**Hand-over after the visit: wafer cleaning line, 200 mm**

The customer builds spin rinse dryers and needs the rotor that holds the wafer carriers while they are rinsed with deionised water and dried with nitrogen at up to 80 °C. Traces of process acid come in too. They want 100 rotors a year, at a works cost below €4,000 each.

**Load.** Two carriers, 25 wafers each (SEMI M1, 1.33 kg a set). A carrier is PFA, 203 mm long, 222 wide over its walls and 246 over its side rails, which are 36 high. Wafer centres lie 4 mm above the rails' underside. Empty, it weighs 1 kg, centred 24 mm below that underside. Its H-bar end has flat contact places 128 mm apart, about 3 mm above the underside. Single lots also occur.

**Dryer.** The shaft is hollow and points 10° above level, loading end high. It has a 7:24 No. 40 socket with a 6 mm key at the small end, then a bore that clears 12.7 mm. Their 1/2-20 UNF jam nut, tightened to 25 N·m, works 315 to 335 mm behind the socket's small end; an 8 mm spanner reaches in past it. Drive torque is 15 N·m. Rinse is at 500 rpm, drying at 1,800, and the dryer's top speed is 2,500.

**Targets**
- Swept diameter at most 350 mm; at most 550 mm ahead of the socket's mouth.
- At most 25 kg empty.
- Safe at 2,500 rpm with both carriers full.
- First whirl speed above 3,000 rpm.
- Residual unbalance, loaded, at most 200 g·mm in each of two planes.
- No metal touches a wafer, and no liquid stays trapped.
- Gloved operators load from the front; nothing that rubs or shakes loose.
- Whatever wears against the wafers is changed on site with hand tools.

**Maker.** A stainless fabrication and machining shop. There is money for fixtures, but none for moulds or press tools, and few welders are qualified for this work.

The designer's answer:

**What the load does to the rotor**

Two full carriers weigh 4.66 kg, which is little. Where they carry that weight matters more. I want the wafer centres slightly off the axis, so that spin presses the wafers into their slots. At 2 mm off, this beats gravity above √(9.81/0.002) = 70 rad/s, or 670 rpm. Drying is well above that and the 500 rpm rinse is below it, so something must catch the wafers during the rinse.

With the wafers 2 mm low, the carriers' own mass lies 30 mm low. The load's unbalance is 2 × (1 × 30 + 1.33 × 2) = 65 kg·mm. At 2,500 rpm (262 rad/s) that pulls 4.5 kN towards the carriers' underside. The rotor must carry the pull and be equally heavy on the opposite side.

**In line, and open**

Two carriers side by side balance each other, but two 200 mm wafers already need 400 mm, and the bowl allows 350. End to end they take 406 mm of the 550 available, so I put them in line on the axis.

A perforated drum is the obvious body. Even half open, it blocks half the spray. Nine long members between rings are 181 mm wide in total, on a circumference of about 890 mm, so they block a fifth. I choose the cage.

The cost aim settles how it is made. Cut from solid, a 316 × 487 mm cage starts as a 305 kg billet. Laser-cut plate and stock bar and tube, TIG welded, waste far less and need only a fixture. Titanium would be lighter, but its stock price works against the same aim. Everything wetted and metallic is 316L, electropolished after welding, except for bought A4 screws. Whether these steels stand the traces of acid isn't shown: the customer has to name the acids and their strength.

**Holding a carrier without a latch**

The carriers hang by their side rails on two guide rods. The rods' lands lie 6 mm below the axis, which puts the wafers 2 mm low. The rods also stand 1.1 mm from the carrier's walls and locate it sideways. Above each rail, three pins per carrier leave 0.8 mm. When the rotor turns over slowly, the pins take the carrier before its wafers are pressed on the retainers, which would need 1.4 mm of lift.

Two stops on the back plate meet the first carrier's H-bar, and the second carrier rests against the first. The 10° slope keeps both in. A hinged retaining bar would hold the wafers more closely, but its pivot rubs and sheds particles. Instead, two fixed PTFE retainers stand 1.2 mm from the wafer edges, 30° either side of the top.

The rings' bore follows from the rails. Their upper corner, with all play taken up, reaches a radius of 127.8 mm, so the bore is 256 mm. The two lower tubes stay outside it, at 133.5 mm.

**Bending at 2,500 rpm**

A guide rod carries 2.4 kN of carrier pull, which is half the total with a small margin. Its own mass adds 10.4 N/mm outward. As a 20 × 3 mm tube in two spans of 227.5 mm, it sees about 90 MPa with its ends held, and at most about 135 MPa if the nose end only rests. 316L yields at 170 MPa cold, and at about 150 MPa at 80 °C. Without the centre ring the span is 465 mm and the stress four times as high, so the centre ring stays. A solid rod is worse, at about 120 MPa with ends held, because it mostly carries itself.

The retainer bars are 27 × 8 mm on edge. With the retainer's pull they carry about 19 N/mm, which gives 85 MPa at the rings and about 100 MPa across the screw hole.

The top and lateral tubes are 25 × 2 mm, in two lengths, so the centre ring runs unbroken between them. The lower tubes run through, and there the ring is open at its rim. Bevelled welds have to carry its hoop force across, and their stress is still to be worked out.

**Making the cage heavy at the top**

The lower tubes are 25 mm bar, deep-drilled 17.5 mm from both ends. Each millimetre of depth in one bore removes 1.9 g at 127 mm below the axis, or 0.24 kg·mm. At 204 mm deep the cage offsets its load, and the tubes stay solid at the centre ring. Drawn tube with a 10% wall tolerance could miss by about 10 kg·mm each. The remainder is trimmed on each rotor, with welded weights and drilled holes in the front ring and drilled holes in the back plate.

**The drive end**

The back plate passes the whole overhung moment to the hub. It is 12 mm thick at the rim and 19 mm round the hub, which makes it (19/12)³ = 4 times as stiff where the moment concentrates. The hub's 60 mm flange is welded flush into it.

The cone suits the dryer's socket. At 25 N·m the nut pulls 25/(0.2 × 0.0127) = 10 kN, and with a friction of 0.1 the cone carries about 70 N·m, against 15 needed. The keyway only sets the rotor upright.

The stem is separate, so the cage can be ground and polished without a 348 mm tail. It pilots 25 mm into the hub and holds by M10. At its 7.7 mm thread relief the nut's pull gives 215 MPa, too much for 316L, so it is 17-4PH. It stays dry inside the shaft. Its thread lies 315 to 335 mm behind the cone, where the nut works, and an 8 mm square takes the spanner.

**The retainers**

PTFE grows about 3.5 mm over 448 mm between 20 and 80 °C, so I can't clamp it along its length. Each retainer slides onto eight short dovetails that hold it 1.5 mm off its bar, and the gaps between them let water out. At top speed it presses on the dovetails with 1.5 kN over 740 mm², about 2 MPa. One bought M4 × 8 socket screw with a locking patch fixes its front end. The screw sits tight in the steel, and its head stands in a through hole in the plastic. The rear end has 14 mm to grow into.

**Making and assembling**

The rings and plate are laser blanks, turned all over, with milled seats 2 mm deep that locate the members for the welders. The long members are sawn from stock; pins, noses, stops and hub are turned. Retainers are milled from plate, since there is no money for a mould. Each is then weighed, and shaved evenly along its length to within 0.05 g of one mass.

1. Weld the hub and stops into the plate, the noses into the rods and the pins into the lateral tubes.
2. Stand the three front tubes on the front ring, round a dummy carrier, and lay the centre ring on them.
3. Pass the lower tubes, bars and rods through it, and add the three rear tubes.
4. Lower the plate on, tack, and weld opposite joints in turn. Each of the twelve hollows is purged through a 3 mm vent, leak-tested and plugged.
5. Grind the cone and pilot bore true to the cage, balance with retainers and dummy load in, take them out, trim and electropolish.
6. Fit the stem, retainers and screws, then recheck balance.

**Check against the brief**

- Swept diameter: met, 317 mm over the lower tubes.
- Length ahead of the socket's mouth: met, 494.5 mm.
- Mass: met, 21 kg.
- Drive torque: met, by calculation.
- 2,500 rpm, full: to be tested. Nominal stresses are below yield, but weld toes and screw holes will see more, so local stress and fatigue have to be calculated first.
- Whirl above 3,000 rpm: to be tested. I estimate about 4,050 on a rigid shaft; the dryer's own shaft lowers it, and I need its stiffness from the customer to find by how much.
- Unbalance: to be tested for a centred load, with which each rotor is balanced to 180 g·mm a plane. Missed when the carriers settle 1.1 mm to one side, which adds 5 kg·mm. Even 0.1 mm of play adds 470 g·mm, more than both planes allow, so the play must be taken up, and I must ask the customer how much of the 5 kg·mm, which pulls 350 N at top speed, the dryer can take. Missed also when both retainers slide the same way across the 0.3 mm of play on their dovetails: a pair weighs 400 g, so this adds 400 × 0.3 × cos 30° = 104 g·mm, or 52 on top of the 180 in each plane.
- No metal on wafers: met; only PTFE and the carriers touch them.
- No trapped liquid: to be tested, by the leak test on every hollow and a drying run for the gaps at retainers and screws.
- Loading from the front: met for a carrier of nominal size; there is no latch, and the rails' corner clears the bore by 0.2 mm. I must ask for the carrier's tolerance.
- Nothing that rubs or shakes loose: missed in part. The rotor's steel pieces are welded or locked, but the retainers have a little play on their dovetails. Below 670 rpm the wafers slip about 1.2 mm onto the retainers on each turn, and slower still the carriers drop onto the pins. At 500 rpm a friction of 0.1 and their offset hold them sideways with 52.4² × (0.1 × 0.014 + 0.0011) = 6.9 m/s², less than gravity, so they can slide 2.2 mm between the rods; that play must be taken up. The rods must go lower, and the pins, retainers and stops with them, since at 500 rpm spin beats gravity only beyond 9.81/52.4² = 0.0036 m; the height, counterweight and rod stress have to be worked out. Can the customer accept what still moves at start and stop?
- Change on site: met for the work itself, with one 3 mm key. Balance afterwards is missed when the retainers slide across their play, even with a centred load. Retainers are changed in pairs, and 1% in a pair's mass would be 4 g, or 0.4 kg·mm, on top of the 180 g·mm a plane. Shaved to within 0.05 g of one mass, a new pair differs from the old by at most 0.2 g, or 0.2 × 95 = 19 g·mm over both planes, so either plane has at most 180 + 19 = 199 g·mm before the retainers' play, and 199 + 52 = 251 g·mm with it. The lower rods need a new trim anyway, and it must reach 125 g·mm a plane, since 125 + 19 + 52 = 196.
- Single lots: met, with a carrier of 25 dummy wafers in the other place, which weighs the same as a second lot. An empty carrier there would leave 2.7 kg·mm of unbalance, or 180 N at top speed.
- Cost: not costed. Stock sections, laser blanks and milled retainers serve it. But about 65 welded joints a rotor make 6,500 a year, so the qualified welders' hours must be added up, and the cost set against €4,000.

The price of the built-in counterweight is that the rotor must not run empty at drying or top speed. The missing 65 kg·mm puts 1,050 N·m on the hub's neck, about 120 MPa, and whirl can take that to yield. The cone joint is weaker still: I estimate that it starts to tilt in its socket at about 190 N·m, which an empty rotor, with about 30 N·m from its own weight, reaches near 970 rpm. So I limit the rotor to 500 rpm, where the moment is 1,050/25 = 42 N·m besides that weight, unless the dryer senses a carrier in both places. The customer has to build that into the dryer's controller. The lower rods, what moves with them and what takes up the carriers' play are not in the model that follows. Its release waits for them, for the open sums, for that control and for the customer's answers. A different carrier needs a new balance. The cone is also at the edge of self-holding and may need a tap to free it.

design.py (build123d, millimetres) builds the pieces and their assembly, and ends with product, the parts list, where each made piece names the folder of its shop programs. Its other words: bodies: what moves as one, the first standing still; joins: how the copies of a body hold; order: each copy with the way it comes from, and how far; show: about six seconds of the product at work; stands: false if it is held, hung or bolted down; mounted: what a wall, door or bench holds; spins: how it spins; part_of: the larger machine; yearly: how many are made in a year; spec: the ratings, loads, sizes and flows of such a product.

FILE: design.py
"""Cage rotor of a spin rinse dryer, for two cassettes of 200 mm wafers. It stands on its front ring; +Y is up at loading."""
from math import cos, radians, sin, tan

from build123d import *


# The load: two low-profile PFA cassettes, each 203 long, 222 over its walls, 246 over side rails 36 high
CASSETTE_KG, CASSETTE_LOW = 1, 30  # mass, and how far its centre lies off the axis toward -Y
WAFERS_KG, WAFERS_LOW = 1.33, 2  # the same for its 25 wafers of 200 mm (SEMI M1)

# Rings and back plate
RING_D, BORE_D, CAGE_L = 316, 256, 487
FRONT_T, PLATE_T = 10, 12
CENTRE_T = 10
CROWN, CROWN_R, CROWN_FOOT_R = 3.5, 72, 108  # both faces of the plate rise toward the hub, against whirl
EDGE = 0.5
LEAD_IN = 3  # guides the cassette into the front ring
SEAT, PLAY = 2, 0.4  # depth and play of the seats that locate the long members for welding
MOUTH = 18  # where a lower tube's seat opens through a rim
SEAT_BEVEL = 2.5  # for the welds that carry the centre ring's hoop force across the lower tubes
PLATE_Z = CAGE_L - PLATE_T
CENTRE_Z = (FRONT_T + PLATE_Z - CENTRE_T) / 2
CROWN_T = PLATE_T + 2 * CROWN

# Long members; a place is a radius and an angle from +X
TUBE_D = 25
TUBE_Z = FRONT_T - SEAT
TUBE_L = PLATE_Z + SEAT - TUBE_Z
TUBE_WALL = 2  # top and lateral tubes come in two lengths, so the centre ring runs unbroken between them
BAY_Z, BAY_L = [TUBE_Z, CENTRE_Z + CENTRE_T - SEAT], CENTRE_Z + SEAT - TUBE_Z
LOWER_BORE, LOWER_DEPTH = 17.5, 204  # bored from both ends to balance the loaded rotor, and solid at the centre ring
DRILL_POINT = 0.3 * LOWER_BORE
ROD_D = 20
ROD_WALL, PLUG_L = 3, 8  # the rod is hollow, and closed by its nose
PLUG_D = ROD_D - 2 * ROD_WALL - PLAY
LAND_Y = 9  # the flat that a cassette's side rail lies on
ROD_Z, ROD_NOSE_L, ROD_NOSE = 20, 19, 8
ROD_L = PLATE_Z + SEAT - ROD_Z
BAR_W, BAR_T, BAR_CORNER = 27, 8, 1.5
BAR_RELIEF = 2  # its seat runs on inward, to clear the milled corners
TUBE_R, BAR_R = 142, 132.5
LOWER_AT = [(146, -90 + side * 29.5) for side in (1, -1)]
LATERAL_AT = [(TUBE_R, 90 - side * 74) for side in (1, -1)]
TOP_AT = (TUBE_R, 90)
TUBES_AT = [*LOWER_AT, *LATERAL_AT, TOP_AT]
ROD_AT = [(123, 90 - side * 97) for side in (1, -1)]
BAR_AT = [(BAR_R, 90 - side * 30) for side in (1, -1)]
BAR_SEAT_AT = [(r - BAR_RELIEF / 2, angle) for r, angle in BAR_AT]
# Each hollow is purged through a vent while it is welded, leak-tested through it, and then plugged
VENT_D, VENT_PLUG_D, VENT_PLUG_L = 3, 2.9, 8

# Hold-down pins: their round tips stand 0.8 above the side rails, and carry a cassette when it is upside down
PIN_D, PIN_L, PIN_HOLE, PIN_SPIGOT = 6, 10, 4, 3.9
PIN_Z = [70 + 60 * i for i in range(3)]

# Retainers: the wafers' edges lie 1.2 from the noses
NOSE_R, RETAINER_T = 99.5, 15
NOSE_W, NOSE_ANGLE = 5, 60  # a narrow land holds little water against the wafers
RETAINER_Z, RETAINER_L = 12, 448
RAMP_L, RAMP_H = 36, 10  # leads the wafers under the nose
# The PTFE is free to grow on short dovetails that hold it off its bar, so its groove is rinsed and spun dry
TAIL_H, TAIL_L, TAIL_ANGLE, TAIL_PLAY = 3.5, 12, 60, 0.15
TAIL_Z, TAIL_PITCH, TAILS = 50, 56, 8
GROOVE_W, GROOVE_DEPTH, GROOVE_Z = 8, 2, 42
RETAINER_X = GROOVE_DEPTH - TAIL_H - BAR_W / 2
RETAINER_W = BAR_R + RETAINER_X - NOSE_R
# A screw's head on each bar's inner edge keeps the retainer lengthwise; its holes run through both, and drain
SCREW_D, SCREW_L, SCREW_HEAD, SCREW_KEY, SCREW_SOCKET, SCREW_Z = 4, 8, 7, 3, 2, 30  # ISO 4762
SCREW_CLEAR, HEAD_CLEAR = 4.5, 7.5

# The first cassette's H-bar meets the stops
STOP_AT = [(64, 90 - side * 93) for side in (1, -1)]
STOP_D, STOP_H, STOP_EDGE = 10, 12, 1
STOP_HOLE, STOP_SPIGOT = 6.5, 6.4

# Hub and stem
HUB_D, CONE_L, TAPER = 44.45, 65.4, 7 / 24
HUB_LAND, HUB_FILLET, HUB_EDGE = 4, 3, 1.5
HUB_Z, HUB_L = CAGE_L + CROWN, HUB_LAND + CONE_L
HUB_TIP_D = HUB_D - TAPER * CONE_L
KEY_W, KEY_L, KEY_ROOT_R = 6, 8, 9.5  # the socket's key lets the rotor in one way only, so that it parks upright
HUB_HOLE, FIT, WELD_BEVEL = 60, 0.04, 4  # the hub's flange is welded flush with both faces of the plate
PILOT_L, STUD_D, STUD_PITCH, STUD_L, SOCKET_L = 25, 10, 1.5, 18, 49  # the stem screws into the hub by M10
RELIEF_D, RELIEF_L = 7.7, 3
STEM_D, STEM_L = 12.7, 348
THREAD_PITCH, THREAD_L = 1.27, 20  # 1/2-20 UNF, for the dryer's jam nut
TIP_D, TIP_L, SQUARE = 11, 13, 8
STEM_CHAMFER = (STEM_D - TIP_D) / 2

# Trim in two planes, front ring and back plate. Each welded cage gets its own, balanced with its load; this is one rotor's
WEIGHT_W = 12  # a weight's size is its length and thickness
LONG_WEIGHT, LONG_AT = (30, 4), [*((144, 90 - side * 15) for side in (1, -1)), (149, 180)]
FLAT_WEIGHT, FLAT_AT = (24, 4), (145, -72)
BLOCK_WEIGHT, BLOCK_AT = (24, 8), (149, 3)
SMALL_WEIGHT, SMALL_AT = (12, 6), (146, -46)
FRONT_TRIM = [(8, (146, 199)), (14, (144, 29)), (14, (144, 51))]  # through holes, by size and place
BACK_TRIM = [(10.5, (144, -90 + side * 6)) for side in (1, -1)]

UP = (Align.CENTER, Align.CENTER, Align.MIN)
DOWN = (Align.CENTER, Align.CENTER, Align.MAX)


def at(place, z=0):
    """A place round the axis, with its X pointing outward."""
    r, angle = place
    return Location((r * cos(radians(angle)), r * sin(radians(angle)), z), (0, 0, angle))


def seats(tubes=TUBES_AT):
    """The outlines that take those tubes, the guide rods and the retainer bars."""
    with BuildSketch() as sketch:
        with Locations(*map(at, tubes)):
            Circle((TUBE_D + PLAY) / 2)
        with Locations(*map(at, LOWER_AT)):
            Rectangle(TUBE_D, MOUTH, align=(Align.MIN, Align.CENTER))
        with Locations(*map(at, ROD_AT)):
            Circle((ROD_D + PLAY) / 2)
        with Locations(*map(at, BAR_SEAT_AT)):
            RectangleRounded(BAR_W + BAR_RELIEF + PLAY, BAR_T + PLAY, BAR_CORNER + PLAY / 2)
    return sketch.sketch


def make_front_ring():
    with BuildPart() as ring:
        with BuildSketch():
            Circle(RING_D / 2)
            Circle(BORE_D / 2, mode=Mode.SUBTRACT)
        extrude(amount=FRONT_T)
        front, back = ring.edges().filter_by(GeomType.CIRCLE).group_by(Axis.Z)
        mouth, rim = front.sort_by(SortBy.RADIUS)
        chamfer([rim, *back], EDGE)
        chamfer(mouth, LEAD_IN)
        with BuildSketch(Plane.XY.offset(FRONT_T)):
            add(seats())
        extrude(amount=-SEAT, mode=Mode.SUBTRACT)
        with Locations(*map(at, ROD_AT)):
            Hole((ROD_D + PLAY) / 2)
        with Locations(*map(at, TUBES_AT)):
            Hole(VENT_D / 2)
        for d, place in FRONT_TRIM:
            with Locations(at(place)):
                Hole(d / 2)
    return ring.part


def make_centre_ring():
    seat_r = (TUBE_D + PLAY) / 2
    with BuildPart() as ring:
        with BuildSketch():
            Circle(RING_D / 2)
            Circle(BORE_D / 2, mode=Mode.SUBTRACT)
        extrude(amount=CENTRE_T / 2)
        chamfer(ring.edges().group_by(Axis.Z)[0], EDGE)
        with BuildSketch():
            add(seats())
        extrude(amount=SEAT, mode=Mode.SUBTRACT)
        with BuildSketch():
            add(seats(LOWER_AT))
        extrude(amount=CENTRE_T, mode=Mode.SUBTRACT)
        with Locations(*map(at, LOWER_AT)):
            Cone(seat_r + SEAT_BEVEL, seat_r, SEAT_BEVEL, align=UP, mode=Mode.SUBTRACT)
        mirror(about=Plane.XY.offset(CENTRE_T / 2))
    return ring.part


def make_back_plate():
    face = [(0, -CROWN), (CROWN_R, -CROWN), (CROWN_FOOT_R, 0), (RING_D / 2, 0)]
    with BuildPart() as plate:
        with BuildSketch(Plane.XZ):
            Polygon(*face, *[(r, PLATE_T - z) for r, z in reversed(face)], align=None)
        revolve(axis=Axis.Z)
        Hole(HUB_HOLE / 2)
        bore, *_, rim = plate.edges().filter_by(GeomType.CIRCLE).group_by(SortBy.RADIUS)
        chamfer(rim, EDGE)
        chamfer(bore, WELD_BEVEL)
        with BuildSketch():
            add(seats())
        extrude(amount=SEAT, mode=Mode.SUBTRACT)
        with Locations(*map(at, STOP_AT)):
            Hole(STOP_HOLE / 2)
        with Locations(*map(at, TUBES_AT + ROD_AT)):
            Hole(VENT_D / 2)
        for d, place in BACK_TRIM:
            with Locations(at(place)):
                Hole(d / 2)
    return plate.part


def make_lower_tube():
    with BuildPart() as tube:
        Cylinder(TUBE_D / 2, TUBE_L, align=UP)
        with Locations(*tube.faces().filter_by(Plane.XY)):
            Hole(LOWER_BORE / 2, LOWER_DEPTH)
            with Locations((0, 0, -LOWER_DEPTH)):
                Cone(0, LOWER_BORE / 2, DRILL_POINT, align=DOWN, mode=Mode.SUBTRACT)
    return tube.part


def make_top_tube():
    with BuildPart() as tube:
        Cylinder(TUBE_D / 2, BAY_L, align=UP)
        Hole(TUBE_D / 2 - TUBE_WALL)
    return tube.part


def pin_seats():
    """On a lateral tube's inner side, with their Z toward the rotor's axis."""
    return [Location((-TUBE_D / 2, 0, z), (0, -90, 0)) for z in PIN_Z]


def make_lateral_tube():
    with BuildPart() as tube:
        add(make_top_tube())
        with Locations(*pin_seats()):
            Hole(PIN_HOLE / 2, TUBE_D / 2)
    return tube.part


def make_hold_down_pin():
    with BuildPart() as pin:
        with Locations((0, 0, PIN_L - PIN_D / 2)):
            Sphere(PIN_D / 2, arc_size1=0, align=UP)
        Cylinder(PIN_D / 2, PIN_L - PIN_D / 2, align=UP)
        Cylinder(PIN_SPIGOT / 2, TUBE_WALL, align=DOWN)
    return pin.part


def make_vent_plug():
    with BuildPart() as plug:
        Cylinder(VENT_PLUG_D / 2, VENT_PLUG_L, align=UP)
    return plug.part


def make_guide_rod():
    """The cassette's side rail slides between this rod's land and the hold-down pins."""
    with BuildPart() as rod:
        Cylinder(ROD_D / 2, ROD_L, align=UP)
        Hole(ROD_D / 2 - ROD_WALL)
        split(bisect_by=Plane.XZ.offset(-LAND_Y))
    return rod.part


def make_guide_nose():
    with BuildPart() as nose:
        Cylinder(ROD_D / 2, ROD_NOSE_L, align=DOWN)
        fillet(nose.edges().sort_by(Axis.Z)[0], ROD_NOSE)
        Cylinder(PLUG_D / 2, PLUG_L, align=UP)
        chamfer(nose.edges().sort_by(Axis.Z)[-1], EDGE)
        split(bisect_by=Plane.XZ.offset(-LAND_Y))
    return nose.part


def dovetail():
    """Its corners, from the neck on x = 0 toward -X."""
    wide = GROOVE_W / 2 - TAIL_PLAY
    neck = wide - TAIL_H / tan(radians(TAIL_ANGLE))
    return [(0, neck), (-TAIL_H, wide), (-TAIL_H, -wide), (0, -neck)]


def make_retainer_bar():
    with BuildPart() as bar:
        Box(BAR_W, BAR_T, TUBE_L, align=UP)
        fillet(bar.edges().filter_by(Axis.Z).group_by(Axis.X)[-1], BAR_CORNER)
        with BuildSketch(*[Plane((-BAR_W / 2, 0, TAIL_Z - TUBE_Z + TAIL_PITCH * i)) for i in range(TAILS)]):
            Polygon(*dovetail(), align=None)
        extrude(amount=TAIL_L / 2, both=True)
        with Locations(Plane.YZ.offset(BAR_W / 2)), Locations((0, SCREW_Z - TUBE_Z)):
            CounterBoreHole(SCREW_D / 2, SCREW_CLEAR / 2, BAR_W - SCREW_L)
    return bar.part


def make_retainer():
    """Its back lies on x = 0 and its nose points to -X."""
    flank = (RETAINER_T - NOSE_W) / 2 / tan(radians(NOSE_ANGLE / 2))
    side = [(0, RETAINER_T / 2), (flank - RETAINER_W, RETAINER_T / 2), (-RETAINER_W, NOSE_W / 2)]
    with BuildPart() as retainer:
        with BuildSketch():
            Polygon(*side, *[(x, -y) for x, y in reversed(side)], align=None)
        extrude(amount=RETAINER_L)
        with BuildSketch(Plane.XZ), Locations((-RETAINER_W, 0)):
            Polygon((0, 0), (RAMP_H, 0), (0, RAMP_L), align=None)
        extrude(amount=RETAINER_T, both=True, mode=Mode.SUBTRACT)
        with BuildSketch(Plane.YZ.offset(-GROOVE_DEPTH)):
            SlotCenterPoint((0, RETAINER_L), (0, GROOVE_Z - RETAINER_Z), GROOVE_W)
        extrude(amount=GROOVE_DEPTH, taper=90 - TAIL_ANGLE, mode=Mode.SUBTRACT)
        with Locations(Plane.YZ), Locations((0, SCREW_Z - RETAINER_Z)):
            Hole(HEAD_CLEAR / 2)
    return retainer.part


def make_cassette_stop():
    with BuildPart() as stop:
        Cylinder(STOP_D / 2, STOP_H, align=DOWN)
        chamfer(stop.edges().sort_by(Axis.Z)[0], STOP_EDGE)
        Cylinder(STOP_SPIGOT / 2, CROWN_T, align=UP)
        chamfer(stop.edges().sort_by(Axis.Z)[-1], EDGE)
    return stop.part


def make_hub():
    flange = (HUB_HOLE - FIT) / 2
    with BuildPart() as hub:
        with BuildSketch(Plane.XZ) as profile:
            Polygon((0, -CROWN_T), (flange, -CROWN_T), (flange, 0), (HUB_D / 2, 0), (HUB_D / 2, HUB_LAND),
                    (HUB_TIP_D / 2, HUB_L), (0, HUB_L), align=None)
            fillet(profile.vertices().sort_by_distance((HUB_D / 2, 0))[0], HUB_FILLET)
        revolve(axis=Axis.Z)
        chamfer(hub.edges().sort_by(Axis.Z)[-1], HUB_EDGE)
        chamfer(hub.edges().sort_by(Axis.Z)[0], EDGE)
        with Locations((0, 0, HUB_L)):
            Hole(STEM_D / 2, PILOT_L)
            Hole(STUD_D / 2, SOCKET_L)
        with BuildSketch(Plane.XY.offset(HUB_L)):
            SlotCenterPoint((0, HUB_D / 2), (0, KEY_ROOT_R + KEY_W / 2), KEY_W)
        extrude(amount=-KEY_L, mode=Mode.SUBTRACT)
    return hub.part


def make_stem():
    with BuildPart() as stem:
        Cylinder(STEM_D / 2, STEM_L - TIP_L, align=UP)
        chamfer(stem.edges().sort_by(Axis.Z)[-1], STEM_CHAMFER)
        with BuildSketch(Plane.XY.offset(STEM_L - TIP_L)):
            Circle(TIP_D / 2)
            Rectangle(SQUARE, SQUARE, mode=Mode.INTERSECT)
        extrude(amount=TIP_L)
        Cylinder((STEM_D - FIT) / 2, PILOT_L, align=DOWN)
        Cylinder(RELIEF_D / 2, PILOT_L + RELIEF_L, align=DOWN)
        with Locations((0, 0, -PILOT_L - RELIEF_L)):
            Cylinder(STUD_D / 2, STUD_L - RELIEF_L, align=DOWN)
        chamfer(stem.edges().sort_by(Axis.Z)[0], STEM_CHAMFER)
    return stem.part


def weight(length, thickness):
    with BuildPart() as block:
        Box(WEIGHT_W, length, thickness, align=UP)
    return block.part


def make_long_weight():
    return weight(*LONG_WEIGHT)


def make_flat_weight():
    return weight(*FLAT_WEIGHT)


def make_block_weight():
    return weight(*BLOCK_WEIGHT)


def make_small_weight():
    return weight(*SMALL_WEIGHT)


def make_screw():
    with BuildPart() as screw:
        Cylinder(SCREW_D / 2, SCREW_L, align=DOWN)
        Cylinder(SCREW_HEAD / 2, SCREW_D, align=UP)
        with BuildSketch(Plane.XY.offset(SCREW_D)):
            RegularPolygon(SCREW_KEY / 2, 6, major_radius=False)
        extrude(amount=-SCREW_SOCKET, mode=Mode.SUBTRACT)
    return screw.part


if __name__ == "__main__":
    lower_tube, lateral_tube, top_tube = make_lower_tube(), make_lateral_tube(), make_top_tube()
    guide_rod, nose, pin, plug = make_guide_rod(), make_guide_nose(), make_hold_down_pin(), make_vent_plug()
    retainer_bar, retainer, screw, stop = make_retainer_bar(), make_retainer(), make_screw(), make_cassette_stop()
    long_weight = make_long_weight()
    laterals = [at(place, z) for z in BAY_Z for place in LATERAL_AT]
    guides = [Pos(at(place, ROD_Z).position) for place in ROD_AT]
    vents = [*map(at, TUBES_AT), *[at(place, CAGE_L - VENT_PLUG_L) for place in TUBES_AT + ROD_AT]]
    assembly = Compound(children=[
        Location((0, 0, 0)) * make_front_ring(),  # Front ring-1
        Location((0, 0, CENTRE_Z)) * make_centre_ring(),  # Centre ring-1
        Location((0, 0, PLATE_Z)) * make_back_plate(),  # Back plate-1
        Location((0, 0, HUB_Z)) * make_hub(),  # Hub-1
        Location((0, 0, HUB_Z + HUB_L), (0, 0, 45)) * make_stem(),  # Stem-1
        *[at(place, TUBE_Z) * lower_tube for place in LOWER_AT],  # Lower tube
        *[place * lateral_tube for place in laterals],  # Lateral tube
        *[place * seat * pin for place in laterals for seat in pin_seats()],  # Hold down pin
        *[at(TOP_AT, z) * top_tube for z in BAY_Z],  # Top tube
        *[place * guide_rod for place in guides],  # Guide rod
        *[place * nose for place in guides],  # Guide nose
        *[place * plug for place in vents],  # Vent plug
        *[at(place, TUBE_Z) * retainer_bar for place in BAR_AT],  # Retainer bar
        *[at(place, RETAINER_Z) * Pos(RETAINER_X, 0, 0) * retainer for place in BAR_AT],  # Retainer
        *[at(place, SCREW_Z) * Location((-BAR_W / 2, 0, 0), (0, -90, 0)) * screw for place in BAR_AT],  # Screw
        *[at(place, PLATE_Z - CROWN) * stop for place in STOP_AT],  # Cassette stop
        *[at(place, FRONT_T) * long_weight for place in LONG_AT],  # Long weight
        at(FLAT_AT, FRONT_T) * make_flat_weight(),  # Flat weight-1
        at(BLOCK_AT, FRONT_T) * make_block_weight(),  # Block weight-1
        at(SMALL_AT, FRONT_T) * make_small_weight(),  # Small weight-1
    ])


def copies(name, count):
    return [f"{name}-{i + 1}" for i in range(count)]


def inward(place):
    return list(-at(place).x_axis.direction)


STEEL, FINISH = "stainless steel 316L", "polished stainless steel"
STEM_STEEL = "stainless steel 17-4PH"  # bought aged to H1150; it stays dry inside the drive shaft
WELDED = ["Front ring", "Centre ring", "Back plate", "Lower tube", "Lateral tube", "Top tube", "Guide rod", "Guide nose", "Hold down pin",
          "Vent plug", "Retainer bar", "Cassette stop", "Long weight", "Flat weight", "Block weight", "Small weight"]
RODS, NOSES = copies("Guide rod", 2), copies("Guide nose", 2)
MEMBERS = [*copies("Lower tube", 2), *copies("Retainer bar", 2)]
LATERALS, PINS, PLUGS = copies("Lateral tube", 4), copies("Hold down pin", 12), copies("Vent plug", 12)
FRONT_TUBES, BACK_TUBES = [*LATERALS[:2], "Top tube-1"], [*LATERALS[2:], "Top tube-2"]
PINS_OF = {tube: PINS[i * len(PIN_Z):][:len(PIN_Z)] for i, tube in enumerate(LATERALS)}
FRONT_PLUGS, BACK_PLUGS = PLUGS[:len(TUBES_AT)], PLUGS[len(TUBES_AT):]
DISCS = ["Front ring-1", "Centre ring-1", "Back plate-1"]
WEIGHTS = [*copies("Long weight", 3), "Flat weight-1", "Block weight-1", "Small weight-1"]
STOPS, RETAINERS, SCREWS = copies("Cassette stop", 2), copies("Retainer", 2), copies("Screw", 2)
WETTED = [*DISCS, "Hub-1", *MEMBERS, *FRONT_TUBES, *BACK_TUBES, *PINS, *PLUGS, *RODS, *NOSES, *STOPS, *WEIGHTS, *RETAINERS, *SCREWS]

product = {
    "name": "Spin rinse dryer rotor",
    "yearly": 100,
    "part_of": "spin rinse dryer",
    "pieces": {
        **{name: {"folder": name.lower().replace(" ", "_"), "material": STEEL, "finish": FINISH} for name in WELDED},
        "Stem": {"folder": "stem", "material": STEM_STEEL, "finish": FINISH, "threads": [
            {"male": True, "d": STUD_D, "pitch": STUD_PITCH, "from": [0, 0, -PILOT_L - RELIEF_L], "to": [0, 0, -PILOT_L - STUD_L]},
            {"male": True, "d": STEM_D, "pitch": THREAD_PITCH, "from": [0, 0, STEM_L - TIP_L - THREAD_L], "to": [0, 0, STEM_L - TIP_L]}]},
        "Hub": {"folder": "hub", "material": STEEL, "finish": FINISH, "threads": [
            {"male": False, "d": STUD_D, "pitch": STUD_PITCH, "from": [0, 0, HUB_L - PILOT_L], "to": [0, 0, HUB_L - SOCKET_L]}]},
        "Retainer": {"folder": "retainer", "material": "PTFE", "finish": "white plastic"},
        # A4, bought with a polyamide locking patch (DIN 267-28), which is not modelled
        "Screw": {"bought": f"ISO4762 M{SCREW_D}x{SCREW_L}", "material": "stainless steel 316", "finish": "stainless steel"},
    },
    "bodies": {"rotor": [*WETTED, "Stem-1"]},
    # It stands only in store; at work the dryer's shaft holds it by the cone, 10 degrees above level, and turns it
    "stands": False,
    "mounted": ["Hub-1"],
    "spins": {"axis": [0, 0, 1], "at": [0, 0, HUB_Z + HUB_L / 2]},
    # TIG with 316L filler, all round to seal the tubes, dressed flush where a cassette slides; beads not modelled
    "joins": [
        *[[member, disc, "weld"] for member in MEMBERS for disc in DISCS],
        *[[tube, disc, "weld"] for tube in FRONT_TUBES for disc in DISCS[:2]],
        *[[tube, disc, "weld"] for tube in BACK_TUBES for disc in DISCS[1:]],
        *[[name, tube, "weld"] for tube in LATERALS for name in PINS_OF[tube]],
        *[[rod, other, "weld"] for rod, nose in zip(RODS, NOSES) for other in (nose, *DISCS[1:])],
        *[[name, "Back plate-1", "weld"] for name in ["Hub-1", *STOPS, *BACK_PLUGS]],
        *[[name, "Front ring-1", "weld"] for name in [*NOSES, *WEIGHTS, *FRONT_PLUGS]],
        ["Stem-1", "Hub-1", "glue"],  # the thread carries the pull, and an anaerobic compound only locks it
    ],
    # The cage is welded round a dummy cassette, in a fixture that is keyed to the hub; the hub is ground before
    # the cage is balanced, and electropolishing follows the trim
    "order": [
        {"group": "drive end", "steps": [
            {"put": ["Back plate-1"]},
            {"put": ["Hub-1"], "from": [0, 0, 1], "travel": 30},
            {"put": STOPS, "from": [0, 0, -1], "travel": 30}]},
        *[{"group": side, "steps": [{"put": [rod]}, {"put": [nose], "from": [0, 0, -1], "travel": 20}]}
          for side, rod, nose in zip(("right guide", "left guide"), RODS, NOSES)],
        *[{"group": f"pinned {tube}", "steps": [{"put": [tube]}, {"put": PINS_OF[tube], "from": inward(place), "travel": 10}]}
          for tube, place in zip(LATERALS, 2 * LATERAL_AT)],
        {"put": ["Front ring-1"]},
        *[{"put": [f"@pinned {tube}"], "from": [0, 0, 1], "travel": 30} for tube in LATERALS[:2]],
        {"put": ["Top tube-1"], "from": [0, 0, 1], "travel": 30},
        {"put": ["Centre ring-1"], "from": [0, 0, 1], "travel": 30},
        {"put": MEMBERS, "from": [0, 0, 1], "travel": CAGE_L},
        {"put": ["@right guide"], "from": [0, 0, 1], "travel": CAGE_L},
        {"put": ["@left guide"], "from": [0, 0, 1], "travel": CAGE_L},
        *[{"put": [f"@pinned {tube}"], "from": [0, 0, 1], "travel": CAGE_L} for tube in LATERALS[2:]],
        {"put": ["Top tube-2"], "from": [0, 0, 1], "travel": CAGE_L},
        {"put": ["@drive end"], "from": [0, 0, 1], "travel": 40},
        {"put": FRONT_PLUGS, "from": [0, 0, -1], "travel": 20},
        {"put": BACK_PLUGS, "from": [0, 0, 1], "travel": 20},
        {"put": WEIGHTS, "from": [0, 0, 1], "travel": 30},
        {"put": ["Stem-1"], "from": [0, 0, 1], "travel": 60},
        {"put": RETAINERS, "from": [0, 0, -1], "travel": CAGE_L},
        *[{"put": [name], "from": inward(place), "travel": 40} for name, place in zip(SCREWS, BAR_AT)],
    ],
    "show": [{"move": {"spin": 360}, "seconds": 3}, {"move": {"spin": 1800}, "seconds": 3}],
    "spec": {
        "size": [RING_D, RING_D, HUB_Z + HUB_L + STEM_L], "grams": 21000, "wafer": 200, "rpm": 2500, "range_c": [20, 80],
        # The top speed holds with both cassettes in, since they are part of the balance; a single lot takes an empty one beside it
        "balanced_with_kg_mm": 2 * (CASSETTE_KG * CASSETTE_LOW + WAFERS_KG * WAFERS_LOW),
        "mates": [["Stem-1", "1/2-20"], ["Hub-1", "7:24 taper No. 40", [0, 0, HUB_Z + HUB_LAND], [0, 0, 1]],
                  *[[name, "cassette side rail"] for name in RODS], *[[name, "cassette H-bar"] for name in STOPS]],
        "wetted": WETTED,
        "meets": ["deionised water", "N2"],
        # The jam nut's pull at 25 N m, and that of two full cassettes on the guide rods at top speed
        "loads": [{"on": "Stem-1", "newtons": 10000, "way": [0, 0, 1]},
                  *[{"on": rod, "newtons": 2400, "way": [0, -1, 0], "at": list(at(place, CENTRE_Z).position)}
                    for rod, place in zip(RODS, ROD_AT)]],
    },
}
